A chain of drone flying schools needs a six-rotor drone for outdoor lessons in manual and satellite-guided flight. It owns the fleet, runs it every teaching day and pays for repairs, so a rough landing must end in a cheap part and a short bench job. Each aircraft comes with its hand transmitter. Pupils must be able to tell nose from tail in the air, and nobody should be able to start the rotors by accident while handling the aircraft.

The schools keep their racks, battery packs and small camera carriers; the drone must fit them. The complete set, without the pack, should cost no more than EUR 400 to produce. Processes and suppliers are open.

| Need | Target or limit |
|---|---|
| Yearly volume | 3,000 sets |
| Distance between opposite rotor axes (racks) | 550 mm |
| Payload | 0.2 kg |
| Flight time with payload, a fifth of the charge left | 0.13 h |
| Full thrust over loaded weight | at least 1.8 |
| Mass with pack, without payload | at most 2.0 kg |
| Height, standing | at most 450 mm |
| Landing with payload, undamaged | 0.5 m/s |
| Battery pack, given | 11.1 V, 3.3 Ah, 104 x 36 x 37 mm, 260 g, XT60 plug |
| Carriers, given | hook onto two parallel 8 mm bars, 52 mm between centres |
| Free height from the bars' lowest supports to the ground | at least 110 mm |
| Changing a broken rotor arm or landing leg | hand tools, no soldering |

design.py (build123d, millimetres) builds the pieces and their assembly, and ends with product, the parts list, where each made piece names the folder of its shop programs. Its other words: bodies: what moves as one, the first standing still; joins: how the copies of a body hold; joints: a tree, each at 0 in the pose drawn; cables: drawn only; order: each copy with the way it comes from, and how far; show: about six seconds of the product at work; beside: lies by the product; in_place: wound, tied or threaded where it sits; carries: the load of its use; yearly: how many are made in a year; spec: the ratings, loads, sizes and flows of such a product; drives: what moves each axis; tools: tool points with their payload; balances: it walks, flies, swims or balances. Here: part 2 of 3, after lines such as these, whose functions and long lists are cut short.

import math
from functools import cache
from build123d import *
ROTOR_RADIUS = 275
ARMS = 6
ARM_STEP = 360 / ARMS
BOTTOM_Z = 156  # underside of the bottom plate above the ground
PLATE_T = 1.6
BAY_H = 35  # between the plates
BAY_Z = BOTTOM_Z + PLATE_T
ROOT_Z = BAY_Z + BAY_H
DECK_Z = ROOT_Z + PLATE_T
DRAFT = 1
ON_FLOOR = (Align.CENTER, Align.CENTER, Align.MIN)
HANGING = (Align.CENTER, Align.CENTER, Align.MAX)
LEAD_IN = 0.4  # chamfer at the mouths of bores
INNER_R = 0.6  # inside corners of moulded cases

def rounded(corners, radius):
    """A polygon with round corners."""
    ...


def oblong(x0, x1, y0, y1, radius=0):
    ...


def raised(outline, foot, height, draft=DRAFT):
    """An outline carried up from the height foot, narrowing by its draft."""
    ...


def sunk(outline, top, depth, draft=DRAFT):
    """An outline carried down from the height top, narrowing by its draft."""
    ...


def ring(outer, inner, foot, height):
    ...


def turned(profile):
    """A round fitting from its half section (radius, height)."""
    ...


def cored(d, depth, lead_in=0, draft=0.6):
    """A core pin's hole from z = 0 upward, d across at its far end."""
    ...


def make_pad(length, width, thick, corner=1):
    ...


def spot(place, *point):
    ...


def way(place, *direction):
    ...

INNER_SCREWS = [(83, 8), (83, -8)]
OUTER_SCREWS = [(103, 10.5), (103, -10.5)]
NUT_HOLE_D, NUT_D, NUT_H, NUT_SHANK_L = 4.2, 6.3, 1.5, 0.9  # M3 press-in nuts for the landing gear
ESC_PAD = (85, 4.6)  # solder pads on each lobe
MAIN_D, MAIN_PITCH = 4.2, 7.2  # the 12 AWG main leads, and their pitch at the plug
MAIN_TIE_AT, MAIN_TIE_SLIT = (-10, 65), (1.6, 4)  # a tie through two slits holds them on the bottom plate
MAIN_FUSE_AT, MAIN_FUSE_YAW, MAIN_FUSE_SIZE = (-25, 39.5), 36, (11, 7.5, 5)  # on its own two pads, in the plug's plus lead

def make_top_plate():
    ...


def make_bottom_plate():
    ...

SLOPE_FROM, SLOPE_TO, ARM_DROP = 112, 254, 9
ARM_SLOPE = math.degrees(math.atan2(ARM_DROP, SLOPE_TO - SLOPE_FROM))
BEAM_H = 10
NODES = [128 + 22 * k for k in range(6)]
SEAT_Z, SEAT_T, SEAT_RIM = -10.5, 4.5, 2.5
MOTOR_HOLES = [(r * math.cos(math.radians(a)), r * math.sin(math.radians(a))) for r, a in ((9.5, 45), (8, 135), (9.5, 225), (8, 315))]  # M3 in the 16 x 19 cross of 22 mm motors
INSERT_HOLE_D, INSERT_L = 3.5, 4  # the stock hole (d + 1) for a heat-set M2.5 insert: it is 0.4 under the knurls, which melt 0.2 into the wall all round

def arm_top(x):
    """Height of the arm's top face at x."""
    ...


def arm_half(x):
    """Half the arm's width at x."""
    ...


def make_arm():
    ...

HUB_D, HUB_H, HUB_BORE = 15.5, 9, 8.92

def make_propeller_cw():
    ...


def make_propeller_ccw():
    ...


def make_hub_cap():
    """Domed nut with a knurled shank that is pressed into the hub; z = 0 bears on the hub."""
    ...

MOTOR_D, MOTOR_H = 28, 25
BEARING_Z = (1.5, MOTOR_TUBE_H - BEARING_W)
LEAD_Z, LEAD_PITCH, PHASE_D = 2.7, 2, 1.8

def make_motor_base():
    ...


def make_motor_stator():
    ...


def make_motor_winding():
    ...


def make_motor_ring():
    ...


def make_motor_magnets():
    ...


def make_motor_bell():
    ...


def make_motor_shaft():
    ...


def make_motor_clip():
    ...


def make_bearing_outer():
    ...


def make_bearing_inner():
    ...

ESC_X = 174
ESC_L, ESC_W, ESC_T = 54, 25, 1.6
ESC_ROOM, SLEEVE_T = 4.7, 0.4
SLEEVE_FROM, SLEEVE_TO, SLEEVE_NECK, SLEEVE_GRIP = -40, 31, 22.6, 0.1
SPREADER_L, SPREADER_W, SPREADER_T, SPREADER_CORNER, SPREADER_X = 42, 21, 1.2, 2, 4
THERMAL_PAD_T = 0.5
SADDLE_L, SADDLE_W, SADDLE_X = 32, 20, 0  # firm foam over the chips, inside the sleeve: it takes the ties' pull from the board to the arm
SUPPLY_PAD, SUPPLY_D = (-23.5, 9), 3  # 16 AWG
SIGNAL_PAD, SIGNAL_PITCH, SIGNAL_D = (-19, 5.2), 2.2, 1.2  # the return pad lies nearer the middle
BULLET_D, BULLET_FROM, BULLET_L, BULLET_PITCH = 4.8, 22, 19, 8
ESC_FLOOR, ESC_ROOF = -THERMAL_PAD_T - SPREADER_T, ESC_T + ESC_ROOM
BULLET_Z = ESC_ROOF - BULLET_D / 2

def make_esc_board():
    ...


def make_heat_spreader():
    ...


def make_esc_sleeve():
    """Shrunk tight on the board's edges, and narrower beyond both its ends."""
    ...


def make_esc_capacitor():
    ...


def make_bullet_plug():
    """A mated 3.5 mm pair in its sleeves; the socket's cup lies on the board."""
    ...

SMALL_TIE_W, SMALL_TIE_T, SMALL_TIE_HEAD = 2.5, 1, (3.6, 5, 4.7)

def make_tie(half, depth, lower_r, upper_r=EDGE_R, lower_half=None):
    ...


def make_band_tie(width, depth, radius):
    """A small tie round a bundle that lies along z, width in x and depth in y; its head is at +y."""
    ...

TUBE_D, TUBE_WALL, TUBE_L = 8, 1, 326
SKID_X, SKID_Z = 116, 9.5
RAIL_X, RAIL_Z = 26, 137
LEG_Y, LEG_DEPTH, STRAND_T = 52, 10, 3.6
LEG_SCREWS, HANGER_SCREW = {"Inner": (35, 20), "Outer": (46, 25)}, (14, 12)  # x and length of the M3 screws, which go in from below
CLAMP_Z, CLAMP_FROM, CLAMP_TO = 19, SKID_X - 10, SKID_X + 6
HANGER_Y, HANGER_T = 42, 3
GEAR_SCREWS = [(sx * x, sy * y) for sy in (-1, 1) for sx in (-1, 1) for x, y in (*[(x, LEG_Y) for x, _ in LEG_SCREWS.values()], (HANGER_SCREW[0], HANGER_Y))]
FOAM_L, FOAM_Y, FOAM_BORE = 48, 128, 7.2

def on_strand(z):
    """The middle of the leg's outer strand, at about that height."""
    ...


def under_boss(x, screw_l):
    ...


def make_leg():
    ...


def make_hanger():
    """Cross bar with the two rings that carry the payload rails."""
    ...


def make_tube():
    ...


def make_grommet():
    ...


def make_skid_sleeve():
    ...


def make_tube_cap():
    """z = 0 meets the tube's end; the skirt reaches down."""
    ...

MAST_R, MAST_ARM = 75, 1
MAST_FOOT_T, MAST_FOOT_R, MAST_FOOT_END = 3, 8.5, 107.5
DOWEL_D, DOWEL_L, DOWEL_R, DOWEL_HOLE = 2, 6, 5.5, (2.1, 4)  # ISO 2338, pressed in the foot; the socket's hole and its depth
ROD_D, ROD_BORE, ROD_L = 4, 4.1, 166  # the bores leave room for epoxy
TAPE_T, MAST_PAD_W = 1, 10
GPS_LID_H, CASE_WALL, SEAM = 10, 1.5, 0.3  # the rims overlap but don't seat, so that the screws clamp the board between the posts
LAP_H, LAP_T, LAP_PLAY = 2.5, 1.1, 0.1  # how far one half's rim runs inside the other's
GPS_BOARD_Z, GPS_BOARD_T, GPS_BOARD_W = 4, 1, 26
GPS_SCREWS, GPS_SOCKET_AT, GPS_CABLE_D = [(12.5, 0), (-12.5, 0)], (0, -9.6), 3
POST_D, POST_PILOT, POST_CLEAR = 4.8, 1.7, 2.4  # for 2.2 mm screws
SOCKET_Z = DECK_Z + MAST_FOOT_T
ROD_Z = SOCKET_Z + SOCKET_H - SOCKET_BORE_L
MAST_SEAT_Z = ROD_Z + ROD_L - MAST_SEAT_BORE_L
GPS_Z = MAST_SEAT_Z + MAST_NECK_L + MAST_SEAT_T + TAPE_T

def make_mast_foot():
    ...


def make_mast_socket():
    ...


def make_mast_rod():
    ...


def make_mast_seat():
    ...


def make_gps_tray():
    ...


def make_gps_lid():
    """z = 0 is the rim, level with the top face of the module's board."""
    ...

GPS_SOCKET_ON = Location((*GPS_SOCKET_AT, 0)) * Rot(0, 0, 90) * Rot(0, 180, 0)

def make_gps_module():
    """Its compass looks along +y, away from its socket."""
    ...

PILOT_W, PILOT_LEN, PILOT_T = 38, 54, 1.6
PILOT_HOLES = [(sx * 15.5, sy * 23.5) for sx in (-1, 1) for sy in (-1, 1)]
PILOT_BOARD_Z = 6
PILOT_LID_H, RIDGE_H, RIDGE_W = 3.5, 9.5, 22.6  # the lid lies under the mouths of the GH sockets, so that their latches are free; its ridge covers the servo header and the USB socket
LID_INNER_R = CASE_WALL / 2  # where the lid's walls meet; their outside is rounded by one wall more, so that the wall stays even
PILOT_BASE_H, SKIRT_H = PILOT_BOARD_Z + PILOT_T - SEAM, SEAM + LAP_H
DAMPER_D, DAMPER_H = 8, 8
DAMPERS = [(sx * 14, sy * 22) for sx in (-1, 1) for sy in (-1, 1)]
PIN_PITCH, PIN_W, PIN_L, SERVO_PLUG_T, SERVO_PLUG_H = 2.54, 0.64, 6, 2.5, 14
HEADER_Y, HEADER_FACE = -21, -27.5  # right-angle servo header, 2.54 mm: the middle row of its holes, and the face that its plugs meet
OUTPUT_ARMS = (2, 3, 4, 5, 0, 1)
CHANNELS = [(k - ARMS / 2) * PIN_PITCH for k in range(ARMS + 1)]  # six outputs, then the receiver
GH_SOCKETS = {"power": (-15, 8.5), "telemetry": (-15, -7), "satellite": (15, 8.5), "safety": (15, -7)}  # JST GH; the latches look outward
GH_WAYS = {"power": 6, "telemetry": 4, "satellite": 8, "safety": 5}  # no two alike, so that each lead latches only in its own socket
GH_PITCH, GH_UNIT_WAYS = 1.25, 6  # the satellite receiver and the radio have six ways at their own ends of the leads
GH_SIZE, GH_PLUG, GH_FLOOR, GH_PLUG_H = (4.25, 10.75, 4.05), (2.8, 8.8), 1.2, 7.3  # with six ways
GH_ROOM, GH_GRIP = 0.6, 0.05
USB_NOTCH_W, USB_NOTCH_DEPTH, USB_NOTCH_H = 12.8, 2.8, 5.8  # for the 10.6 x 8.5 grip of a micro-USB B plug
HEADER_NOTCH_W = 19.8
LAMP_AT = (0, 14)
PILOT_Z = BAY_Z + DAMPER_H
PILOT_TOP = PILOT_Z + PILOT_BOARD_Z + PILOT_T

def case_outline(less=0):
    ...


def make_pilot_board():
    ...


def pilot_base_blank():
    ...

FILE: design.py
def usb_notch(rim, reach):
    """In the front wall, from the rim's height: upward in the lid, downward in the base."""
    outline = oblong(-USB_NOTCH_W / 2, USB_NOTCH_W / 2, PILOT_LEN / 2, PILOT_LEN / 2 + 6)
    return raised(outline, rim, reach, 5) if reach > 0 else sunk(outline, rim, -reach, 5)


def make_pilot_base():
    with BuildPart() as base:
        add(pilot_base_blank())
        add(sunk(case_outline(CASE_WALL), PILOT_BASE_H, PILOT_BASE_H - CASE_WALL), mode=Mode.SUBTRACT)
        with Locations(*[(x, y, 0.9) for x, y in PILOT_HOLES]):
            Cone(POST_D / 2, POST_D / 2 - 0.1, PILOT_BOARD_Z - 0.9, align=ON_FLOOR)
        fillet(base.edges().filter_by_position(Axis.Z, CASE_WALL - 0.01, CASE_WALL + 0.01), INNER_R)
        with Locations(*[Location((x, y, PILOT_BOARD_Z), (180, 0, 0)) for x, y in PILOT_HOLES]):
            add(cored(POST_PILOT, PILOT_BOARD_Z - 0.9, LEAD_IN / 2), mode=Mode.SUBTRACT)
        add(usb_notch(PILOT_BASE_H, -USB_NOTCH_DEPTH), mode=Mode.SUBTRACT)
    return base.part


def lid_body(less):
    """The lid's outside, or with less = its wall the room in it: a skirt that comes down over the base, two ledges and the ridge."""
    ledge, top, half, side = PILOT_LID_H - less, RIDGE_H - less, RIDGE_W / 2 - less, PILOT_W
    lean = (top - ledge) * math.tan(math.radians(2 * DRAFT))
    with BuildPart() as body:
        add(raised(case_outline(less - CASE_WALL - 2 * LAP_PLAY), -SKIRT_H, SKIRT_H + RIDGE_H))
        with BuildSketch(Plane.XZ) as section:
            Polygon((-side, -SKIRT_H), (side, -SKIRT_H), (side, ledge), (half, ledge), (half - lean, top), (lean - half, top), (-half, ledge), (-side, ledge), align=None)
            fillet([v for v in section.vertices().group_by(Axis.Y)[1] if abs(v.X) < side], LID_INNER_R + less)
        extrude(amount=PILOT_LEN, both=True, mode=Mode.INTERSECT)
        rim = body.faces().sort_by(Axis.Z)[0]
        walls = [f for f in body.faces() if f != rim and f.bounding_box().min.Z < 0]
        shoulders = [e for f in walls for e in f.edges() if e.bounding_box().min.Z > 0]
        fillet(shoulders + body.edges().filter_by(Axis.Y).group_by(Axis.Z)[-1], LID_INNER_R + CASE_WALL - less)
    return body.part


def lid_notches():
    header = oblong(-HEADER_NOTCH_W / 2, HEADER_NOTCH_W / 2, -PILOT_LEN / 2 - 6, -PILOT_LEN / 2)
    notches = [usb_notch(-SKIRT_H, SKIRT_H + USB_NOTCH_H), raised(header, -SKIRT_H, SKIRT_H + RIDGE_H - CASE_WALL - 0.1, 3)]
    return [notch.fillet(LID_INNER_R, notch.edges().filter_by(Axis.Y).group_by(Axis.Z)[-1]) for notch in notches]


def make_pilot_lid():
    """z = 0 is the board's top face."""
    with BuildPart() as lid:
        add(lid_body(0))
        add(lid_body(CASE_WALL), mode=Mode.SUBTRACT)
        with Locations(*PILOT_HOLES):
            Cone(POST_D / 2 - 0.1, POST_D / 2, PILOT_LID_H - 1, align=ON_FLOOR)
        fillet([e for e in lid.edges(Select.LAST).filter_by(GeomType.CIRCLE) if e.center().Z > 1], INNER_R)
        with Locations(*PILOT_HOLES):
            add(cored(POST_CLEAR, PILOT_LID_H), mode=Mode.SUBTRACT)
        with BuildSketch():
            for port, at in GH_SOCKETS.items():
                with Locations(at):
                    RectangleRounded(GH_SIZE[0] + GH_ROOM, gh_length(GH_SIZE, GH_WAYS[port]) + GH_ROOM, 0.4)
            with Locations(LAMP_AT):
                arrow = Triangle(a=5, b=6, c=6)  # points to the nose, and shows the processor's lamp on the bench
            fillet(arrow.vertices(), INNER_R)
        extrude(amount=RIDGE_H, mode=Mode.SUBTRACT)
        add(lid_notches(), mode=Mode.SUBTRACT)
    return lid.part


def make_damper():
    with BuildPart() as pad:
        Cylinder(DAMPER_D / 2, DAMPER_H, align=ON_FLOOR)
    return pad.part


def make_servo_header():
    """Three rows of bent pins, which look aft: signal on top and plus in the middle, so that a plug put on upside down does no harm."""
    with BuildPart() as header:
        with Locations((0, HEADER_FACE + PIN_PITCH / 2, 0)):
            Box(len(CHANNELS) * PIN_PITCH, PIN_PITCH, 3 * PIN_PITCH, align=ON_FLOOR)
        for row in range(3):
            y, z = HEADER_Y + (row - 1) * PIN_PITCH, (row + 0.5) * PIN_PITCH
            with Locations(*[(x, y, 0) for x in CHANNELS]):
                Box(PIN_W, PIN_W, z + PIN_W / 2, align=ON_FLOOR)  # without their tails in the board
            with Locations(*[(x, y, z) for x in CHANNELS]):
                Box(PIN_W, y - HEADER_FACE + PIN_L, PIN_W, align=(Align.CENTER, Align.MAX, Align.CENTER))
    return header.part


def make_servo_plug():
    with BuildPart() as plug:
        Box(SERVO_PLUG_T, 3 * PIN_PITCH, SERVO_PLUG_H, align=ON_FLOOR)
        chamfer(plug.edges().filter_by(Axis.Z).group_by(Axis.X)[0], 0.6)  # two bevels mark its way round
        with GridLocations(0, PIN_PITCH, 1, 3):
            Box(PIN_W, PIN_W, PIN_L + 0.5, align=ON_FLOOR, mode=Mode.SUBTRACT)
    return plug.part


def gh_length(size, ways):
    """The length of a GH socket or plug with so many ways."""
    return size[1] + (ways - GH_UNIT_WAYS) * GH_PITCH


def make_gh_socket(ways=GH_UNIT_WAYS, grip=0):
    with BuildPart() as socket:
        Box(GH_SIZE[0], gh_length(GH_SIZE, ways), GH_SIZE[2], align=ON_FLOOR)
        with Locations((0, 0, GH_FLOOR)):
            Box(GH_PLUG[0] - grip, gh_length(GH_PLUG, ways) - grip, GH_SIZE[2], align=ON_FLOOR, mode=Mode.SUBTRACT)
    return socket.part


def make_gh_plug(ways=GH_UNIT_WAYS):
    with BuildPart() as plug:
        with Locations((0, 0, GH_FLOOR)):
            Box(GH_PLUG[0], gh_length(GH_PLUG, ways), GH_PLUG_H - GH_FLOOR, align=ON_FLOOR)
        with Locations((1.7, 0, GH_SIZE[2] + 0.4)):
            Box(0.8, 4, 2.4, align=ON_FLOOR)  # latch
    return plug.part


# ---- Bought electronics
POWER_AT, POWER_SIZE = (-42, 0), (21, 25, 9)
RECEIVER_AT, RECEIVER_SIZE, RECEIVER_PLUG = (42, 0), (26, 47, 15), (-7, 8)
RADIO_AT, RADIO_SIZE = (-68.5, 4), (23, 27, 10)
RADIO_SOCKET_ON = Pos(2, GH_SIZE[2] - RADIO_SIZE[1] / 2, 4) * Rot(90, 0, 0) * Rot(0, 0, 90)
AERIAL_AT, AERIAL_D, AERIAL_H = (-8, 21), 7.6, 98
WHIP_D, WHIP_L, WHIP_Y, COAX_D = 4, 52, 116, 1.3
WHIP_TIES_Z = (92, 55)  # the second aerial stands on the right front leg, square to the first and clear of the skid
SAFETY_AT, SAFETY_SIZE = (-3, -66), (24, 11, 1.6)  # at the tail's edge, where the pilot sees it
BUTTON_X, BUTTON_BODY, BUTTON_D, BUTTON_H = -4, (7, 7, 3.5), 5.5, 4


def make_power_module():
    with BuildPart() as module:
        Box(*POWER_SIZE, align=ON_FLOOR)
        fillet(module.edges().filter_by(Axis.Y), 2)
    return module.part


def make_receiver():
    with BuildPart() as receiver:
        Box(*RECEIVER_SIZE, align=ON_FLOOR)
        fillet(receiver.edges().filter_by(Axis.Z), 2)
        chamfer(receiver.faces().sort_by(Axis.Z)[-1].edges(), 1)
        with Locations((RECEIVER_PLUG[0], -RECEIVER_SIZE[1] / 2, RECEIVER_PLUG[1])):
            Box(SERVO_PLUG_T - 0.05, 2 * 8, 3 * PIN_PITCH - 0.05, mode=Mode.SUBTRACT)
    return receiver.part


def make_radio():
    with BuildPart() as radio:
        Box(*RADIO_SIZE, align=ON_FLOOR)
        fillet(radio.edges().filter_by(Axis.Z), 1.5)
        with Locations((0, 0, RADIO_SIZE[2])), GridLocations(4, 0, 5, 1):
            Box(2.2, RADIO_SIZE[1] + 2, 3, mode=Mode.SUBTRACT)  # cooling ribs
        with Locations(Location((AERIAL_AT[0], RADIO_SIZE[1] / 2 - 1, 4.6), (-90, 0, 0))):
            Cylinder(3.1, 4, align=ON_FLOOR)  # SMA socket
        with Locations(RADIO_SOCKET_ON * Pos(0, 0, GH_FLOOR)):
            Box(GH_PLUG[0] - GH_GRIP, GH_PLUG[1] - GH_GRIP, GH_SIZE[2], align=ON_FLOOR, mode=Mode.SUBTRACT)
    return radio.part


def make_safety_board():
    with BuildPart() as board:
        add(make_pad(*SAFETY_SIZE))
        with Locations((BUTTON_X, 0, SAFETY_SIZE[2])):
            Box(*BUTTON_BODY, align=ON_FLOOR)
        with Locations((5.5, 0, SAFETY_SIZE[2])):
            Cylinder(4.5, 4, align=ON_FLOOR)  # buzzer
        with Locations((5.5, 0, SAFETY_SIZE[2] + 4)):
            Hole(0.8, 1)
    return board.part


def make_safety_button():
    """Lit from within."""
    with BuildPart() as button:
        Cylinder(BUTTON_D / 2, BUTTON_H, align=ON_FLOOR)
        fillet(button.edges().sort_by(Axis.Z)[-1], 0.8)
    return button.part


def make_aerial():
    r, start = AERIAL_D / 2, RADIO_SIZE[1] / 2 + 3 - AERIAL_AT[1]
    with BuildPart() as aerial:
        with BuildSketch(Plane.XZ):
            Polygon((0, 0.2), (r + 0.4, 0.2), (r + 0.4, 21), (r, 22), (r - 0.1, AERIAL_H), (0, AERIAL_H), align=None)
        revolve(axis=Axis.Z)
        fillet(aerial.faces().sort_by(Axis.Z)[-1].edges(), 2.5)
        with Locations(Location((0, start, 4.6), (-90, 0, 0))):
            Cylinder(3.8, -start, align=ON_FLOOR)
    return aerial.part


def make_whip():
    """The sleeved end of a receiver aerial."""
    with BuildPart() as whip:
        Cylinder(WHIP_D / 2, WHIP_L)
        chamfer(whip.edges().filter_by(GeomType.CIRCLE), 0.8)
    return whip.part


def make_small_tie(big, small):
    """Round a tube, whose axis is z, and the lead that lies on it toward +y."""
    with BuildSketch() as bundle:
        lean = math.asin((big - small) / (big + small))
        edge = [(d / 2 * math.cos(lean), y + d / 2 * math.sin(lean)) for d, y in ((big, 0), (small, (big + small) / 2))]
        with BuildLine():
            Line(*edge)
            ThreePointArc(edge[1], (0, big / 2 + small), (-edge[1][0], edge[1][1]))
            Line(*[(-x, y) for x, y in edge])
            ThreePointArc(edge[0], (0, -big / 2), (-edge[0][0], edge[0][1]))
        make_face()
    with BuildPart() as tie:
        with BuildSketch():
            add(bundle.sketch)
            offset(amount=SMALL_TIE_T)
            add(bundle.sketch, mode=Mode.SUBTRACT)
        extrude(amount=SMALL_TIE_W / 2, both=True)
        with Locations((big / 2 + SMALL_TIE_HEAD[0] / 2 + 0.3, 1, 0)):
            Box(*SMALL_TIE_HEAD)
    return tie.part


# ---- Battery, three cells, 3300 mAh: z = 0 on its grip pad, the leads leave toward +y
BATTERY_L, BATTERY_W, BATTERY_H, BATTERY_CORNER = 104, 36, 37, 4
BATTERY_YAW, BATTERY_SHIFT = 25, -7
WRAP_T, END_PAD_T, CELLS = 0.5, 2, 3
STRAP_W, STRAP_T, STRAP_PITCH, STRAP_TAIL = 20, 1.2, 38, 27
GRIP_PAD = (28, 70, 1, 3)  # width, length, thickness, corner: the straps press the pack on it, so that it can't creep forward
DECK_AT = Pos(0, 0, DECK_Z) * Rot(0, 0, BATTERY_YAW)
BATTERY_AT = DECK_AT * Pos(0, BATTERY_SHIFT, GRIP_PAD[2])
# The plug hangs toward the nose notch, and its leads stay 48 from the nearest disc. From the pack to the tie on the bottom plate they are 186 long at most; to touch a blade they would need 224
XT60_AT = Pos(-48, 93, 229) * Rot(0, 0, -30) * Rot(-55, 0, 0)  # its axis is y, plus is above
XT60_SIZE, XT60_L = (8, 15.6), 12
CELL_END = BATTERY_L / 2 - 1.2
LEADS = {"plus": (9, 29, 4.8), "minus": (9, 21, 4.8), "balance": (-3, 8, 5.6)}  # x, z and diameter where they leave the pack


def make_battery_wrap():
    with BuildPart() as wrap:
        with BuildSketch(Plane.XZ), Locations((0, BATTERY_H / 2)):
            RectangleRounded(BATTERY_W, BATTERY_H, BATTERY_CORNER)
        extrude(amount=BATTERY_L / 2, both=True)
        fillet([e for f in wrap.faces().filter_by(Axis.Y) for e in f.edges()], 1.5)
        with BuildSketch(Plane.XZ), Locations((0, BATTERY_H / 2)):
            RectangleRounded(BATTERY_W - 2 * WRAP_T, BATTERY_H - 2 * WRAP_T, BATTERY_CORNER - WRAP_T)
        extrude(amount=CELL_END, both=True, mode=Mode.SUBTRACT)
        with BuildSketch(Plane.XZ):
            for x, z, d in LEADS.values():
                with Locations((x, z)):
                    Circle(d / 2 + 0.1)
        extrude(amount=-BATTERY_L, mode=Mode.SUBTRACT)
        with BuildSketch(Plane.XZ), Locations((0, BATTERY_H / 2)):
            RectangleRounded(26, 27, 9)  # the shrunk sleeve leaves the end pad bare
        extrude(amount=BATTERY_L, mode=Mode.SUBTRACT)
    return wrap.part


CELL_T = (BATTERY_H - 2 * WRAP_T) / CELLS


def make_battery_cell():
    with BuildPart() as cell:
        with BuildSketch(Plane.XZ.offset(-CELL_END)), Locations((0, CELL_T / 2)):
            RectangleRounded(BATTERY_W - 2 * WRAP_T, CELL_T, BATTERY_CORNER - WRAP_T)
        extrude(amount=2 * CELL_END - END_PAD_T)
    return cell.part


def make_battery_pad():
    with BuildPart() as pad:
        with BuildSketch(Plane.XZ.offset(CELL_END)), Locations((0, BATTERY_H / 2)):
            RectangleRounded(BATTERY_W - 2 * WRAP_T, BATTERY_H - 2 * WRAP_T, BATTERY_CORNER)
        extrude(amount=-END_PAD_T)
    return pad.part


def make_battery_lead(side):
    """side: 1 the red lead, -1 the black one."""
    x, z, d = LEADS["plus" if side > 0 else "minus"]
    start, end = spot(BATTERY_AT, x, CELL_END, z), spot(XT60_AT, 0, 0, side * MAIN_PITCH / 2)
    with BuildPart() as lead:
        with BuildLine():
            path = Bezier(start, start + way(BATTERY_AT, 0, 22, 0), end - way(XT60_AT, 0, 22 + 2 * side, 0), end)
        with BuildSketch(Plane(start, z_dir=path % 0)):
            Circle(d / 2)
        sweep()
    return lead.part


def xt60_section(less=0):
    w, h = XT60_SIZE[0] / 2 - less, XT60_SIZE[1] / 2 - less
    return Plane.XZ * rounded([(-w, h), (-w, 2.5 - h), (2.5 - w, -h), (w - 2.5, -h), (w, 2.5 - h), (w, h)], 0.4)


def make_xt60_socket():
    with BuildPart() as socket:
        extrude(xt60_section(), XT60_L - 3, dir=(0, 1, 0))
        extrude(xt60_section(0.9), XT60_L + 3, dir=(0, 1, 0))
    return socket.part


def make_xt60_plug():
    with BuildPart() as plug:
        extrude(Pos(0, XT60_L - 3, 0) * xt60_section(), XT60_L + 1, dir=(0, 1, 0))
        extrude(xt60_section(0.92), XT60_L + 3, dir=(0, 1, 0), mode=Mode.SUBTRACT)
    return plug.part


BALANCE_AT = Pos(-63, 110, 199.5) * Rot(0, 0, 35)


def make_balance_lead():
    """Four wires in a white sleeve, with the JST XH plug."""
    x, z, d = LEADS["balance"]
    start = spot(BATTERY_AT, x, CELL_END, z)
    with BuildPart() as lead:
        with BuildLine():
            path = Spline(start, (-40, 84, 201), BALANCE_AT.position, tangents=(way(BATTERY_AT, 0, 1, 0), way(BALANCE_AT, 0, 1, 0)))
        with BuildSketch(Plane(start, z_dir=path % 0)):
            Circle(d / 2)
        sweep()
        with Locations(BALANCE_AT * Pos(0, 4, 0)):
            Box(12.4, 10, 6)
    return lead.part


def make_strap():
    """Round the pack and the plate, with the lapped tail curling off to the left."""
    half, under, bend = BATTERY_W / 2, -PLATE_T - GRIP_PAD[2], 13
    with BuildSketch() as bundle:
        Polygon((-half, under), (half, under), (half, BATTERY_H), (-half, BATTERY_H), align=None)
        fillet(bundle.vertices().group_by(Axis.Y)[-1], BATTERY_CORNER)
    with BuildPart() as strap:
        with BuildSketch(Plane.XZ):
            add(bundle.sketch)
            offset(amount=STRAP_T)
            with BuildSketch(mode=Mode.PRIVATE) as lap:
                add(bundle.sketch)
                offset(amount=2 * STRAP_T)
                add(oblong(-2 * half, half - BATTERY_CORNER, bend + 3, 2 * BATTERY_H), mode=Mode.INTERSECT)
            add(lap.sketch)
            add(bundle.sketch, mode=Mode.SUBTRACT)
            x, z = -half - STRAP_T, bend + 3
            with BuildLine():
                RadiusArc((x, z), (x - bend, z - bend), bend)
                Polyline((x - bend, z - bend), (x - STRAP_TAIL, z - bend + 2), (x - STRAP_TAIL, z - bend + 2 + STRAP_T), (x - bend, z - bend + STRAP_T))
                RadiusArc((x - bend, z - bend + STRAP_T), (x - STRAP_T, z), STRAP_T - bend)
                Line((x - STRAP_T, z), (x, z))
            make_face()
        extrude(amount=STRAP_W / 2, both=True)
    return strap.part


# ---- Transmitter, six channels, bought whole: it stands on its lower edge, its face on y = 0; its inside is left solid
TX_AT = Pos(-2, -272, 0)
TX_HALF = [(54, 0), (80, 21), (80, 112), (69, 130), (34, 133), (28, 138)]  # right half of the front outline
TX_SIDE = [(0, 0), (42, 0), (42, 104), (24, 133), (20, 138), (3, 138), (0, 135)]  # y, z
GIMBAL_X, GIMBAL_Z, GIMBAL_D, GIMBAL_WELL = 49.5, 81, 49, 41
TOGGLES = [(-63.5, 117), (-44.5, 121.5), (44.5, 121.5), (63.5, 117)]
KNOBS = [(-15.5, 127), (15.5, 127)]
CONSOLE = (-60, 60, 3, 45, 3)  # x from, to, z from, to, how far it stands out
DISPLAY = (-32, 32, 8, 38)
KEYS = [(-50, 37), (-50, 28), (50, 37), (50, 28)]
TRIMS = [(-17, 70, 0), (17, 70, 0), (-47, 51, 90), (47, 51, 90)]  # x, z, degrees
POWER_SLIDER = (49, 14)
HANDLE_FOOT, HANDLE_TOP = (47, 12, 124), (37, 31, 179)
HANDLE_SWELL = [(-35, 0), (-14, 1.8), (0, 0.9), (14, 1.8), (35, 0)]  # x, and how far the grip bellies down
TX_SEAM_Y, TX_SEAM_W = 19, 0.6
GRIP_SEAM = [(78, 86), (68, 58), (68, 11)]  # x, z: the edge of each side grip
PLINTH = [(-17, 21), (-17, 10), (-13, 5), (13, 5), (17, 10), (17, 21)]  # x, y: the cover round the aerial


def on_face(outline, foot, height):
    """An outline in x and z, from foot in front of the transmitter's face to height further out."""
    return Solid.extrude((Plane.XZ.offset(foot) * outline).face(), (0, -height, 0))


@cache
def make_tx_case():
    front = rounded([*TX_HALF, *[(-x, z) for x, z in TX_HALF[::-1]]], 3)
    with BuildPart() as case:
        add(on_face(front, -TX_SIDE[1][0], TX_SIDE[1][0]))
        chamfer(case.faces().sort_by(Axis.Y)[0].edges(), 2.5)
        fillet(case.faces().sort_by(Axis.Y)[-1].edges(), 2.5)
        with BuildSketch(Plane.YZ):
            Polygon(*TX_SIDE, align=None)
        extrude(amount=90, both=True, mode=Mode.INTERSECT)
        x0, x1, z0, z1, out = CONSOLE
        add(on_face(rounded([(x0 + 8, z0), (x1 - 8, z0), (x1, z0 + 7), (x1, z1), (x0, z1), (x0, z0 + 7)], 1.5), -1, out + 1))
        add(on_face(oblong(*DISPLAY, 1), out - 1.5, 2), mode=Mode.SUBTRACT)
        with Locations(*[Location((side * GIMBAL_X, 0, GIMBAL_Z), (90, 0, 0)) for side in (-1, 1)]):
            Cone(GIMBAL_D / 2, GIMBAL_D / 2 - 2, 4, align=ON_FLOOR)
            Cylinder(GIMBAL_WELL / 2, 12, mode=Mode.SUBTRACT)
        with Locations(Location((-48, -out, 13), (90, 0, 0))):
            Cylinder(5.5, 2)  # bind key
        add(raised(rounded(PLINTH, 1), TX_HALF[-1][1] - 2, 3, 0))
        for side in (-1, 1):
            add(on_face(rounded([*[(side * x, z) for x, z in GRIP_SEAM], *[(side * (x - TX_SEAM_W), z) for x, z in GRIP_SEAM[::-1]]], 0), -TX_SEAM_W, 2 * TX_SEAM_W), mode=Mode.SUBTRACT)
        with BuildSketch(Plane.XZ.offset(-TX_SEAM_Y)):  # between the two shells
            add(oblong(-90, 90, -5, TX_HALF[-3][1]))
            add(offset(front, -TX_SEAM_W, mode=Mode.PRIVATE), mode=Mode.SUBTRACT)
        extrude(amount=TX_SEAM_W, mode=Mode.SUBTRACT)
    return case.part


def make_tx_handle():
    (x0, y0, z0), (x1, y1, z1) = HANDLE_FOOT, HANDLE_TOP
    with BuildPart() as handle:
        for side in (-1, 1):
            with BuildSketch(Plane.XY.offset(z0)), Locations((side * x0, y0)):
                RectangleRounded(13, 9, 1.5)
            with BuildSketch(Plane.XY.offset(z1)), Locations((side * (x1 - 1.5), y1)):
                RectangleRounded(6, 9, 1.5)
            loft()
        for x, swell in HANDLE_SWELL:
            with BuildSketch(Plane.YZ.offset(x)), Locations((y1 - 1.5, z1 - 5.5 - swell / 2)):
                RectangleRounded(8, 9.5 + swell, 2.5)
        loft(ruled=True)
        add(make_tx_case(), mode=Mode.SUBTRACT)
    return handle.part


def make_tx_aerial():
    with BuildPart() as stub:
        with BuildSketch(Plane.XY.offset(TX_HALF[-1][1] + 1)), Locations((0, 14)):
            RectangleRounded(13.5, 11, 2.5)
        extrude(amount=24, taper=2.5)
        fillet(stub.faces().sort_by(Axis.Z)[-1].edges(), 1.4)
    return stub.part


def make_tx_crest():
    with BuildPart() as crest:
        add(on_face(rounded([(-26, 135), (-24.5, 101), (-19, 95), (19, 95), (24.5, 101), (26, 135)], 1.5), 0, 2.5))
        chamfer(crest.faces().sort_by(Axis.Y)[0].edges(), 1.2)
        add(on_face(oblong(-18, 18, 99, 111, 5), 1.7, 1), mode=Mode.SUBTRACT)
        add(on_face(oblong(-7, 7, 117, 127, 3), 1.5, 2), mode=Mode.SUBTRACT)
    return crest.part


def make_tx_panel(side):
    with BuildPart() as panel:
        add(on_face(rounded([(side * x, z) for x, z in ((30, 107), (68, 107), (76, 98), (76.5, 111), (67, 127), (30, 129.5))], 1.5), 0, 1))
        for k in range(4):
            x = 49 + 3 * k
            add(on_face(rounded([(side * x, 109), (side * (x + 1.2), 109), (side * (x - 4), 126), (side * (x - 5.2), 126)], 0).moved(Location((side * 4, 0))), 0.6, 1), mode=Mode.SUBTRACT)
    return panel.part


def make_tx_knob():
    return turned([(6.5, 0), (6.5, 1.5), (5.6, 2), (5.2, 9), (4.4, 10)])


def make_tx_toggle():
    return turned([(4, 0), (4, 2), (2.8, 2), (2.8, 5), (1.2, 5), (1.9, 16), (1.2, 17)])


def make_tx_gimbal():
    with BuildPart() as gimbal:
        Cylinder(GIMBAL_WELL / 2, 4, align=ON_FLOOR)
        with Locations((0, 0, 4)):
            Box(28, 24, 4, mode=Mode.SUBTRACT)
        with Locations(Location((0, 0, -2), (0, 90, 0))):
            Cylinder(9, 20)
        split(bisect_by=Plane.XY, keep=Keep.TOP)
    return gimbal.part


def make_tx_stick():
    return turned([(2, 0), (2, 7), (3.2, 8), (3.2, 15), (2.6, 15.5), (4.2, 18), (4.4, 26), (3.4, 28)])


def make_tx_display():
    with BuildPart() as display:
        with BuildSketch(Plane.XZ.offset(CONSOLE[-1] - 1.5)):
            add(oblong(*DISPLAY, 1))
        extrude(amount=1)
    return display.part


def make_tx_lug():
    with BuildPart() as lug:
        with BuildSketch(Plane.YZ):
            Polygon((0, 58), (0, 83), (-3, 83), (-9, 76), (-9, 67), (-3, 58), align=None)
            with Locations((-4.5, 71.5)):
                Circle(2.4, mode=Mode.SUBTRACT)  # for the neck strap
        extrude(amount=4.5, both=True)
    return lug.part


# ---- Standard parts
def make_socket_screw(d, length, head_d, key):
    with BuildPart() as screw:
        add(turned([(d / 2 - 0.12 * d, -length), (d / 2, 0.12 * d - length), (d / 2, 0), (head_d / 2, 0), (head_d / 2, 0.9 * d), (head_d / 2 - 0.1 * d, d)]))
        with BuildSketch(Plane.XY.offset(d)):
            RegularPolygon(key / 2, 6, major_radius=False)
        extrude(amount=-0.55 * d, mode=Mode.SUBTRACT)
    return screw.part


def make_tapping_screw(d, length):
    with BuildPart() as screw:
        add(turned([(0.1 * d, -length), (d / 2, 0.8 * d - length), (d / 2, 0), (0.95 * d, 0), (0.95 * d, 0.48 * d), (0.62 * d, 0.83 * d)]))
        with Locations(Pos(0, 0, 0.83 * d), Pos(0, 0, 0.83 * d) * Rot(0, 0, 90)):
            Box(d, 0.2 * d, 0.45 * d, align=HANGING, mode=Mode.SUBTRACT)
    return screw.part


def make_sunk_screw():
    with BuildPart() as screw:
        add(turned([(1.2, -8), (1.5, -7.7), (1.5, -1.86), (3.36, 0)]))
        with BuildSketch():
            RegularPolygon(1, 6, major_radius=False)
        extrude(amount=-1.3, mode=Mode.SUBTRACT)
    return screw.part


def make_dowel():
    with BuildPart() as dowel:
        Cylinder(DOWEL_D / 2, DOWEL_L, align=ON_FLOOR)
        chamfer(dowel.edges().filter_by(GeomType.CIRCLE), 0.2)
    return dowel.part


def make_press_nut():
    with BuildPart() as nut:
        add(turned([(NUT_HOLE_D / 2, -NUT_SHANK_L), (NUT_HOLE_D / 2, 0), (NUT_D / 2, 0), (NUT_D / 2, NUT_H)]))
        Hole(1.5)
    return nut.part


def make_insert():
    """As set, out to the wall of its hole; the knurls, 3.9 across, that lie in the nylon are left off."""
    return ring(INSERT_HOLE_D, 2.5, -INSERT_L, INSERT_L)


# ---- Places. Arms are counted anticlockwise from the right white one.
ALL = range(ARMS)
WHITE, RED, BLACK = (0, 3), (1, 2), (4, 5)
CLOCKWISE, ANTICLOCKWISE = (0, 2, 4), (1, 3, 5)
MOTOR_NUMBER = (1, 5, 3, 2, 6, 4)
BLADE_ANGLE = (91, 155, 37, 92, 137, 42)
CAPS = {"Silver left-hand cap": (0, 2), "Black left-hand cap": (4,), "Black right-hand cap": (1, 3), "Silver right-hand cap": (5,)}  # the hand follows the rotor, the colour doesn't
TIES = {"Black controller tie": [(0, 174), (1, 176), (2, 170), (3, 160), (3, 183), (4, 175)], "White controller tie": [(0, 181), (1, 183), (5, 175)],
        "Plug tie": [(0, 211), (3, 211)], "White root tie": [(1, 126), (3, 126), (5, 126)], "Black root tie": [(4, 126)]}  # arm, x
MAST_TIE_Z, MAST_TIE_TURN = 298, 105
FLIP = Rot(180, 0, 0)
ALONG_Y = Rot(-90, 0, 0)
SIDES = [(sx, sy) for sy in (-1, 1) for sx in (-1, 1)]

ARM_AT = [Rot(0, 0, ARM_STEP * k) * Pos(0, 0, ROOT_Z) for k in ALL]
MOTOR_AT = [arm * Pos(ROTOR_RADIUS, 0, SEAT_Z) for arm in ARM_AT]
HUB_AT = [motor * Pos(0, 0, MOTOR_H + HUB_H / 2) * Rot(0, 0, BLADE_ANGLE[k] - ARM_STEP * k) for k, motor in enumerate(MOTOR_AT)]
ESC_ON_ARM = Pos(ESC_X, 0, arm_top(ESC_X) - BEAM_H) * Rot(0, ARM_SLOPE, 0) * Pos(0, 0, -ESC_ROOF - SLEEVE_T)
ESC_AT = [arm * ESC_ON_ARM for arm in ARM_AT]
LEG_AT = [Pos(0, sy * LEG_Y, 0) * Rot(0, 0, 90 - 90 * sx) for sx, sy in SIDES]
FOOT_AT = ARM_AT[MAST_ARM] * Pos(0, 0, PLATE_T)
MAST_AT = Rot(0, 0, ARM_STEP * MAST_ARM) * Pos(MAST_R, 0, 0)
MAST_TOP_AT = Pos(spot(MAST_AT, 0, 0, MAST_SEAT_Z))
GPS_AT = Pos(spot(MAST_AT, 0, 0, GPS_Z))
GPS_PLUG_AT = GPS_AT * Pos(0, 0, GPS_BOARD_Z) * GPS_SOCKET_ON
MAST_TIE_AT = Pos(spot(MAST_AT, 0, 0, MAST_TIE_Z)) * Rot(0, 0, MAST_TIE_TURN)
RADIO_ON = Pos(*RADIO_AT, DECK_Z + TAPE_T)
RECEIVER_ON = Pos(*RECEIVER_AT, BAY_Z + TAPE_T)
POWER_ON = Pos(*POWER_AT, BAY_Z + TAPE_T)
SAFETY_ON = Pos(*SAFETY_AT, BAY_Z + TAPE_T)
RECEIVER_PLUG_AT = RECEIVER_ON * Pos(RECEIVER_PLUG[0], 8 - RECEIVER_SIZE[1] / 2, RECEIVER_PLUG[1]) * Rot(90, 0, 0)
RADIO_PLUG_AT = RADIO_ON * RADIO_SOCKET_ON
SERVO_AT = [Pos(x, HEADER_FACE, PILOT_TOP + 1.5 * PIN_PITCH) * Rot(90, 0, 0) for x in CHANNELS]
GH_AT = {port: Pos(x, y, PILOT_TOP) * Rot(0, 0, 180 * (x < 0)) for port, (x, y) in GH_SOCKETS.items()}
MAIN_TIE_ON = Pos(*MAIN_TIE_AT, BAY_Z + (MAIN_D - PLATE_T) / 2) * Rot(90, 0, 0)
MAIN_FUSE_ON = Pos(*MAIN_FUSE_AT, BAY_Z) * Rot(0, 0, MAIN_FUSE_YAW)
STRAND = [on_strand(z) + Vector(0, LEG_Y, 0) for z in WHIP_TIES_Z]
LEG_TIE_AT = [Plane(at + Vector(0, WHIP_D / 2, 0), x_dir=Vector(0, 1, 0).cross(STRAND[0] - STRAND[1]), z_dir=STRAND[0] - STRAND[1]).location for at in STRAND]
LEG_WHIP_AT = LEG_TIE_AT[0] * Pos(0, LEG_DEPTH / 2, -(STRAND[0] - STRAND[1]).length / 2)
WHIP_Z = RAIL_Z + (TUBE_D + WHIP_D) / 2
TIE_DEPTH = BEAM_H * math.cos(math.radians(ARM_SLOPE)) + ESC_ROOF - ESC_FLOOR + 2 * SLEEVE_T


def tie_at(k, x):
    return ARM_AT[k] * Pos(x, 0, arm_top(x)) * Rot(0, ARM_SLOPE, 0)


def on_tx(x, z, out=0):
    return TX_AT * Location((x, -out, z), (90, 0, 0))


if __name__ == "__main__":
    arm, insert, cap, tube = make_arm(), make_insert(), make_hub_cap(), make_tube()
    frame_screw, long_screw, motor_screw = make_socket_screw(2.5, 6, 4.5, 2), make_socket_screw(2.5, 8, 4.5, 2), make_socket_screw(3, 8, 5.5, 2.5)
    inner_screw, outer_screw, hanger_screw = (make_socket_screw(3, length, 5.5, 2.5) for _, length in (*LEG_SCREWS.values(), HANGER_SCREW))
    nut, clamp_screw, case_screw = make_press_nut(), make_tapping_screw(2.9, 13), make_tapping_screw(2.2, 9.5)
    base, stator, winding, flux_ring, magnets = make_motor_base(), make_motor_stator(), make_motor_winding(), make_motor_ring(), make_motor_magnets()
    bell, shaft, clip, outer_ring, inner_ring = make_motor_bell(), make_motor_shaft(), make_motor_clip(), make_bearing_outer(), make_bearing_inner()
    esc_board, spreader, sleeve, capacitor, bullet = make_esc_board(), make_heat_spreader(), make_esc_sleeve(), make_esc_capacitor(), make_bullet_plug()
    thermal_pad, saddle = make_pad(SPREADER_L, SPREADER_W, THERMAL_PAD_T, SPREADER_CORNER), make_pad(SADDLE_L, SADDLE_W, ESC_ROOM)
    esc_tie = make_tie(ESC_W / 2 + SLEEVE_T, TIE_DEPTH, 1.7 + SLEEVE_T)
    plug_tie = make_tie(arm_half(213), BEAM_H + SLEEVE_T + BULLET_D - 0.2, 3, lower_half=BULLET_PITCH + 2)
    root_tie = make_tie(arm_half(124), BEAM_H + 7.5, 5)
    leg, hanger, grommet, foam, tube_cap = make_leg(), make_hanger(), make_grommet(), make_skid_sleeve(), make_tube_cap()
    damper, servo_plug, gh_plug = make_damper(), make_servo_plug(), make_gh_plug()
    whip, rail_tie, cell, strap = make_whip(), make_small_tie(TUBE_D, WHIP_D), make_battery_cell(), make_strap()
    tape, leg_tie = make_pad(18, 24, TAPE_T), make_band_tie(WHIP_D + 0.2, LEG_DEPTH + WHIP_D, 0.3)
    knob, toggle, gimbal, stick, key, trim = make_tx_knob(), make_tx_toggle(), make_tx_gimbal(), make_tx_stick(), make_pad(9, 4.5, 2.5), make_pad(4.5, 11, 3)

    assembly = Compound(children=[
        Pos(0, 0, BOTTOM_Z) * make_bottom_plate(),  # Bottom plate-1
        Pos(0, 0, ROOT_Z) * make_top_plate(),  # Top plate-1
        *[ARM_AT[k] * arm for k in WHITE],  # White arm
        *[ARM_AT[k] * arm for k in RED],  # Red arm
        *[ARM_AT[k] * arm for k in BLACK],  # Black arm
        *[at * Pos(x, y, 0) * insert for at in ARM_AT for x, y in INNER_SCREWS + OUTER_SCREWS],  # Top insert
        *[at * Pos(x, y, -BAY_H) * FLIP * insert for at in ARM_AT for x, y in OUTER_SCREWS],  # Post insert
        *[ARM_AT[k] * Pos(x, y, PLATE_T) * frame_screw for k in ALL if k != MAST_ARM for x, y in INNER_SCREWS + OUTER_SCREWS],  # Top screw, thread lock
        *[FOOT_AT * Pos(x, y, MAST_FOOT_T) * long_screw for x, y in INNER_SCREWS + OUTER_SCREWS],  # Mast foot screw, thread lock
        *[at * Pos(x, y, -BAY_H - PLATE_T) * FLIP * frame_screw for at in ARM_AT for x, y in OUTER_SCREWS],  # Bottom screw, thread lock
        *[at * base for at in MOTOR_AT],  # Motor base
        *[at * stator for at in MOTOR_AT],  # Motor stator
        *[at * winding for at in MOTOR_AT],  # Motor winding
        *[at * Pos(0, 0, z) * outer_ring for at in MOTOR_AT for z in BEARING_Z],  # Motor bearing outer ring
        *[at * Pos(0, 0, z) * inner_ring for at in MOTOR_AT for z in BEARING_Z],  # Motor bearing inner ring
        *[at * shaft for at in MOTOR_AT],  # Motor shaft
        *[at * clip for at in MOTOR_AT],  # Motor circlip
        *[at * flux_ring for at in MOTOR_AT],  # Motor flux ring
        *[at * magnets for at in MOTOR_AT],  # Motor magnets
        *[at * bell for at in MOTOR_AT],  # Motor bell
        *[at * Pos(x, y, -SEAT_T) * FLIP * motor_screw for at in MOTOR_AT for x, y in MOTOR_HOLES],  # Motor screw, thread lock
        *[HUB_AT[k] * make_propeller_cw() for k in CLOCKWISE],  # Clockwise propeller
        *[HUB_AT[k] * make_propeller_ccw() for k in ANTICLOCKWISE],  # Anticlockwise propeller
        *[HUB_AT[k] * Pos(0, 0, HUB_H / 2) * cap for k in CAPS["Silver left-hand cap"]],  # Silver left-hand cap
        *[HUB_AT[k] * Pos(0, 0, HUB_H / 2) * cap for k in CAPS["Black left-hand cap"]],  # Black left-hand cap
        *[HUB_AT[k] * Pos(0, 0, HUB_H / 2) * cap for k in CAPS["Black right-hand cap"]],  # Black right-hand cap
        *[HUB_AT[k] * Pos(0, 0, HUB_H / 2) * cap for k in CAPS["Silver right-hand cap"]],  # Silver right-hand cap
        *[at * esc_board for at in ESC_AT],  # Speed controller board
        *[at * capacitor for at in ESC_AT],  # Input capacitor
        *[at * Pos(BULLET_FROM, n * BULLET_PITCH, BULLET_Z) * bullet for at in ESC_AT for n in (-1, 0, 1)],  # Bullet plug
        *[at * Pos(SPREADER_X, 0, -THERMAL_PAD_T) * thermal_pad for at in ESC_AT],  # Thermal pad
        *[at * Pos(SPREADER_X, 0, ESC_FLOOR) * spreader for at in ESC_AT],  # Heat spreader
        *[at * Pos(SADDLE_X, 0, ESC_T) * saddle for at in ESC_AT],  # Controller saddle
        *[at * sleeve for at in ESC_AT],  # Controller sleeve
        *[tie_at(*at) * esc_tie for at in TIES["Black controller tie"]],  # Black controller tie
        *[tie_at(*at) * esc_tie for at in TIES["White controller tie"]],  # White controller tie
        *[tie_at(*at) * plug_tie for at in TIES["Plug tie"]],  # Plug tie
        *[tie_at(*at) * root_tie for at in TIES["White root tie"]],  # White root tie
        *[tie_at(*at) * root_tie for at in TIES["Black root tie"]],  # Black root tie
        *[at * leg for at in LEG_AT],  # Leg
        *[at * Pos(CLAMP_TO, 0, CLAMP_Z) * Rot(0, 90, 0) * clamp_screw for at in LEG_AT],  # Skid clamp screw
        *[Pos(0, sy * HANGER_Y, 0) * hanger for sy in (-1, 1)],  # Rail hanger
        *[Pos(x, y, BAY_Z) * nut for x, y in GEAR_SCREWS],  # Gear nut
        *[at * under_boss(*LEG_SCREWS["Inner"]) * inner_screw for at in LEG_AT],  # Inner leg screw, nylon patch
        *[at * under_boss(*LEG_SCREWS["Outer"]) * outer_screw for at in LEG_AT],  # Outer leg screw, nylon patch
        *[Pos(0, sy * HANGER_Y, 0) * under_boss(sx * HANGER_SCREW[0], HANGER_SCREW[1]) * hanger_screw for sx, sy in SIDES],  # Hanger screw, nylon patch
        *[Pos(sx * RAIL_X, sy * HANGER_Y, RAIL_Z) * ALONG_Y * grommet for sx, sy in SIDES],  # Grommet
        *[Pos(sx * SKID_X, 0, SKID_Z) * ALONG_Y * tube for sx in (-1, 1)],  # Skid tube
        *[Pos(sx * RAIL_X, 0, RAIL_Z) * ALONG_Y * tube for sx in (-1, 1)],  # Payload rail
        *[Pos(sx * SKID_X, sy * FOAM_Y, SKID_Z) * ALONG_Y * foam for sx, sy in SIDES],  # Skid sleeve
        *[Pos(sx * x, sy * TUBE_L / 2, z) * Rot(-90 * sy, 0, 0) * tube_cap for x, z in ((SKID_X, SKID_Z), (RAIL_X, RAIL_Z)) for sx, sy in SIDES],  # Tube cap
        FOOT_AT * make_mast_foot(),  # Mast foot-1
        MAST_AT * Pos(0, 0, DECK_Z) * FLIP * make_sunk_screw(),  # Socket screw, thread lock-1
        MAST_AT * Pos(0, 0, SOCKET_Z) * make_mast_socket(),  # Mast socket-1
        MAST_AT * Pos(DOWEL_R, 0, DECK_Z) * make_dowel(),  # Mast dowel-1
        MAST_AT * Pos(0, 0, ROD_Z) * make_mast_rod(),  # Mast rod-1
        MAST_TIE_AT * make_small_tie(ROD_D, GPS_CABLE_D),  # Mast tie-1
        MAST_TOP_AT * make_mast_seat(),  # Mast seat-1
        GPS_AT * Pos(0, 0, -TAPE_T) * make_pad(MAST_PAD_W, MAST_PAD_W, TAPE_T),  # Mast pad-1
        GPS_AT * make_gps_tray(),  # GPS tray-1
        GPS_AT * Pos(0, 0, GPS_BOARD_Z) * make_gps_module(),  # GPS module-1
        GPS_AT * Pos(0, 0, GPS_BOARD_Z + GPS_BOARD_T) * make_gps_lid(),  # GPS lid-1
        *[GPS_AT * Pos(x, y, 0) * FLIP * case_screw for x, y in GPS_SCREWS],  # GPS screw
        GPS_PLUG_AT * gh_plug,  # GPS plug-1
        *[Pos(x, y, BAY_Z) * damper for x, y in DAMPERS],  # Damping pad
        Pos(0, 0, PILOT_Z) * make_pilot_base(),  # Autopilot base-1
        Pos(0, 0, PILOT_Z + PILOT_BOARD_Z) * make_pilot_board(),  # Autopilot board-1
        Pos(0, 0, PILOT_TOP) * make_pilot_lid(),  # Autopilot lid-1
        *[Pos(x, y, PILOT_TOP + PILOT_LID_H) * case_screw for x, y in PILOT_HOLES],  # Autopilot screw
        Pos(0, 0, PILOT_TOP) * make_servo_header(),  # Servo header-1
        *[at * servo_plug for at in SERVO_AT],  # Servo plug
        GH_AT["power"] * make_gh_socket(GH_WAYS["power"]),  # GH socket, 6 ways-1
        GH_AT["telemetry"] * make_gh_socket(GH_WAYS["telemetry"]),  # GH socket, 4 ways-1
        GH_AT["satellite"] * make_gh_socket(GH_WAYS["satellite"]),  # GH socket, 8 ways-1
        GH_AT["safety"] * make_gh_socket(GH_WAYS["safety"]),  # GH socket, 5 ways-1
        GH_AT["power"] * make_gh_plug(GH_WAYS["power"]),  # GH plug, 6 ways-1
        GH_AT["telemetry"] * make_gh_plug(GH_WAYS["telemetry"]),  # GH plug, 4 ways-1
        GH_AT["satellite"] * make_gh_plug(GH_WAYS["satellite"]),  # GH plug, 8 ways-1
        GH_AT["safety"] * make_gh_plug(GH_WAYS["safety"]),  # GH plug, 5 ways-1
        SAFETY_ON * Pos(0, 0, -TAPE_T) * make_pad(*SAFETY_SIZE[:2], TAPE_T),  # Safety switch tape-1
        SAFETY_ON * make_safety_board(),  # Safety switch board-1
        SAFETY_ON * Pos(BUTTON_X, 0, SAFETY_SIZE[2] + BUTTON_BODY[2]) * make_safety_button(),  # Safety switch button-1
        MAIN_TIE_ON * make_band_tie(2 * MAIN_D, MAIN_D + PLATE_T, 0.3),  # Main lead tie-1
        MAIN_FUSE_ON * make_pad(*MAIN_FUSE_SIZE),  # Main fuse-1
        *[at * Pos(0, 0, -TAPE_T) * tape for at in (POWER_ON, RECEIVER_ON, RADIO_ON)],  # Foam tape
        POWER_ON * make_power_module(),  # Power module-1
        RECEIVER_ON * make_receiver(),  # Radio receiver-1
        RECEIVER_PLUG_AT * servo_plug,  # Receiver plug-1
        *[at * whip for at in (Pos(RAIL_X, -WHIP_Y, WHIP_Z) * ALONG_Y, LEG_WHIP_AT)],  # Receiver aerial
        *[Pos(RAIL_X, end - WHIP_Y, RAIL_Z) * Rot(90, 0, 0) * Rot(0, 180, 0) * rail_tie for end in (-20, 20)],  # Rail tie
        *[at * leg_tie for at in LEG_TIE_AT],  # Leg tie
        RADIO_ON * make_radio(),  # Telemetry radio-1
        RADIO_ON * Pos(*AERIAL_AT, 0) * make_aerial(),  # Telemetry aerial-1
        RADIO_PLUG_AT * gh_plug,  # Radio plug-1
        DECK_AT * make_pad(*GRIP_PAD),  # Grip pad-1
        BATTERY_AT * make_battery_wrap(),  # Battery wrap-1
        *[BATTERY_AT * Pos(0, 0, WRAP_T + n * CELL_T) * cell for n in range(CELLS)],  # Battery cell
        BATTERY_AT * make_battery_pad(),  # Battery end pad-1
        make_battery_lead(1),  # Battery plus lead-1
        make_battery_lead(-1),  # Battery minus lead-1
        make_balance_lead(),  # Battery balance lead-1
        XT60_AT * make_xt60_socket(),  # Battery XT60 socket-1
        XT60_AT * make_xt60_plug(),  # XT60 plug-1
        *[BATTERY_AT * Pos(0, side * STRAP_PITCH / 2 - BATTERY_SHIFT, 0) * strap for side in (-1, 1)],  # Battery strap
        TX_AT * make_tx_case(),  # Transmitter case-1
        TX_AT * make_tx_handle(),  # Transmitter handle-1
        TX_AT * make_tx_aerial(),  # Transmitter aerial-1
        TX_AT * make_tx_crest(),  # Transmitter crest-1
        TX_AT * make_tx_panel(-1),  # Transmitter left panel-1
        TX_AT * make_tx_panel(1),  # Transmitter right panel-1
        TX_AT * make_tx_display(),  # Transmitter display-1
        TX_AT * make_tx_lug(),  # Transmitter lug-1
        *[on_tx(x, z, 2.5) * knob for x, z in KNOBS],  # Transmitter knob
        *[on_tx(x, z, 1) * toggle for x, z in TOGGLES],  # Transmitter toggle
        *[on_tx(side * GIMBAL_X, GIMBAL_Z, -6) * gimbal for side in (-1, 1)],  # Transmitter gimbal
        *[on_tx(side * GIMBAL_X, GIMBAL_Z, 1) * stick for side in (-1, 1)],  # Transmitter stick
        *[on_tx(x, z, CONSOLE[-1]) * key for x, z in KEYS],  # Transmitter key
        on_tx(*POWER_SLIDER, CONSOLE[-1]) * make_pad(9, 14, 2.5),  # Transmitter power slider-1
        *[on_tx(x, z) * Rot(0, 0, turn) * trim for x, z, turn in TRIMS],  # Transmitter trim
    ])


def copies(name, numbers):
    """Names of copies: the first so many, or those at the given places (from 0)."""
    return [f"{name}-{n + 1}" for n in (range(numbers) if isinstance(numbers, int) else numbers)]


def share(name, k, each):
    """The copies that belong to arm k."""
    return copies(name, range(k * each, (k + 1) * each))


def listed(groups, k):
    return next(f"{name}-{arms.index(k) + 1}" for name, arms in groups.items() if k in arms)


def xyz(vector):
    return [round(v, 3) for v in vector]


def put(names, side=(0, 0, 1), travel=40):
    return {"put": [names] if isinstance(names, str) else names, "from": xyz(side), "travel": travel}


def wire(d, finish, corners, place=Location()):
    """A cable along straight runs between corners, each corner rounded to 3.4 diameters."""
    corners = [spot(place, *corner) for corner in corners]
    ways = [(b - a).normalized() for a, b in zip(corners, corners[1:])]
    through = [(corners[0], ways[0])]
    for corner, before, after in zip(corners[1:], ways, ways[1:]):
        turn = math.radians(before.get_angle(after))
        reach = 3.4 * d * math.tan(turn / 2)
        through.append((corner - before * reach, before))
        if turn > 1:
            through.append((corner + (after - before).normalized() * 3.4 * d * (1 / math.cos(turn / 2) - 1), (before + after).normalized()))
        through.append((corner + after * reach, after))
    through.append((corners[-1], ways[-1]))
    return {"d": d, "finish": finish, "through": [["frame", xyz(p), xyz(w)] for p, w in through]}


def loom(finishes, corners, *shifts):
    """Signal cores side by side, each shifted from the one before: a shift for each corner, the last for all the rest. They end level with each other."""
    corners, shifts = [Vector(corner) for corner in corners], [Vector(shifts[min(n, len(shifts) - 1)]) for n in range(len(corners))]
    for end, run in ((0, corners[1] - corners[0]), (-1, corners[-1] - corners[-2])):
        shifts[end] -= run.normalized() * shifts[end].dot(run.normalized())
    return [wire(SIGNAL_D, finish, [corner + by * (n - (len(finishes) - 1) / 2) for corner, by in zip(corners, shifts)]) for n, finish in enumerate(finishes)]


RED_WIRE, BLACK_WIRE, WHITE_WIRE = "#d0402c plastic", "black plastic", "white plastic"
ARM = [listed({"White arm": WHITE, "Red arm": RED, "Black arm": BLACK}, k) for k in ALL]
PROPELLER = [listed({"Clockwise propeller": CLOCKWISE, "Anticlockwise propeller": ANTICLOCKWISE}, k) for k in ALL]
CAP = [listed(CAPS, k) for k in ALL]
ROTOR = [f"rotor {number}" for number in MOTOR_NUMBER]
STANDING = [[f"Motor {part}-{k + 1}" for part in ("base", "stator", "winding")] + share("Motor bearing outer ring", k, 2) for k in ALL]
TURNING = [[f"Motor {part}-{k + 1}" for part in ("bell", "flux ring", "magnets", "shaft", "circlip")] + share("Motor bearing inner ring", k, 2) for k in ALL]
ARM_TIES = [(f"{name}-{n + 1}", k) for name, places in TIES.items() for n, (k, _) in enumerate(places)]
BATTERY = [*[f"Battery {part}-1" for part in ("wrap", "end pad", "plus lead", "minus lead", "balance lead", "XT60 socket")]]
TX_PARTS = {"case": (1, "black plastic", 320), "handle": (1, "black plastic", 14), "aerial": (1, "black plastic", 4), "crest": (1, "chrome", 3), "left panel": (1, "#5c74c4 plastic", 1),
            "right panel": (1, "#5c74c4 plastic", 1), "display": (1, "#4c5c48 plastic", 8), "lug": (1, "chrome", 3), "knob": (2, "chrome", 2), "toggle": (4, "chrome", 3), "gimbal": (2, "black plastic", 6),
            "stick": (2, "#c81e78 paint", 3), "key": (4, "grey plastic", 0.3), "power slider": (1, "grey plastic", 0.5), "trim": (4, "grey plastic", 0.3)}  # count, finish, grams
TRANSMITTER = [copy for part, (count, *_) in TX_PARTS.items() for copy in copies(f"Transmitter {part}", count)]
MOTOR = "brushless outrunner motor 2212, 920 KV, 15 A, sensorless, M6 x 9 stud for self-tightening propellers (left-hand on clockwise rotors)"
PACK = "lithium polymer battery 3S 11.1 V 3.3 Ah 35C with XT60 and balance leads"
RECEIVER = "2.4 GHz six-channel receiver 5 V with two wire aerials"
TELEMETRY = "telemetry radio 915 MHz 100 mW 5 V with SMA aerial"
SAFETY = "safety switch module with lit button and buzzer, 5 V 40 mA"
SERVO = "servo connector 2.54 mm, right-angle header 3 x 7 and three-pin plugs"
PILOT_SOCKETS, PILOT_PLUGS = ([f"GH {half}, {ways} ways-1" for ways in GH_WAYS.values()] for half in ("socket", "plug"))
UP, DOWN, FORE, AFT = (0, 0, 1), (0, 0, -1), (0, 1, 0), (0, -1, 0)
GH_Z = PILOT_TOP + GH_PLUG_H
GH_RUN_Z = GH_Z + 4.3  # no lead comes nearer than 5 to the straps under the top plate
PLUG_Y = HEADER_FACE - SERVO_PLUG_H
# Ways of the throttle leads from their plugs to their arms: y where each turns off, then its corners in plan
LANES = {2: (-46, [(-27, -46), (-27, 35)]), 3: (-49, [(-34, -49), (-62, -22), (-68, 0)]), 4: (-56, [(-24, -74), (-36, -66)]), 5: (-56, [(24, -76), (37, -67)]),
         0: (-52, [(36, -52), (62, -28), (68, 0)]), 1: (-49, [(31, -49), (31, 40)])}


def bought(name, material, finish, grams, **more):
    return {"bought": name, "material": material, "finish": finish, "grams": grams, **more}


def thread(male, d, pitch, start, end):
    return {"male": male, "d": d, "pitch": pitch, "from": xyz(start), "to": xyz(end)}


def arm_cables(k):
    at, lead_z, floor = ARM_AT[k], SEAT_Z + LEAD_Z, SUPPLY_D / 2 - BAY_H
    on_esc = lambda *point: spot(ESC_ON_ARM, *point)
    for n in (-1, 0, 1):  # three phases: up through one opening of the lattice and along the top
        y, tip = 10.4 + n * LEAD_PITCH, BULLET_FROM + BULLET_L
        yield wire(PHASE_D, BLACK_WIRE, [on_esc(tip, n * BULLET_PITCH, BULLET_Z), on_esc(tip + 4.5, n * BULLET_PITCH, BULLET_Z), (NODES[-1] - 4.5, y, -25), (NODES[-1] + 2.5, y, -2),
                                             (SLOPE_TO + 2, n * LEAD_PITCH, lead_z), (ROTOR_RADIUS - 9, n * LEAD_PITCH, lead_z)], at)
    for side, finish in ((1, RED_WIRE), (-1, BLACK_WIRE)):
        x, y = SUPPLY_PAD
        yield wire(SUPPLY_D, finish, [on_esc(x, side * y, ESC_T + SUPPLY_D / 2), on_esc(SLEEVE_FROM - 3, side * y, ESC_T + SUPPLY_D / 2), (118, side * ESC_PAD[1], -15.5), (96, side * ESC_PAD[1], floor),
                                      (ESC_PAD[0], side * ESC_PAD[1], floor)], at)
    x, y = SIGNAL_PAD
    out_x, (turn_y, plan) = CHANNELS[OUTPUT_ARMS.index(k)], LANES[k]
    for n, finish in enumerate((WHITE_WIRE, BLACK_WIRE)):  # throttle and its return, between the capacitor and the supply wire
        lane, side, z = y + 0.9 - 1.4 * n, 0.7 - 1.4 * n, PILOT_TOP + (2.5 - 2 * n) * PIN_PITCH
        run = [on_esc(x, y - n * SIGNAL_PITCH, ESC_T + SIGNAL_D / 2), on_esc(x - 4, lane, ESC_T + 2), on_esc(SLEEVE_FROM - 2, lane, ESC_T + 2), (118, side, -15), (96, side, -15), (86, side, z - ROOT_Z)]
        yield wire(SIGNAL_D, finish, [*[spot(at, *p) for p in run], *[(*p, z) for p in plan[::-1]], (out_x, turn_y, z), (out_x, PLUG_Y, z)])
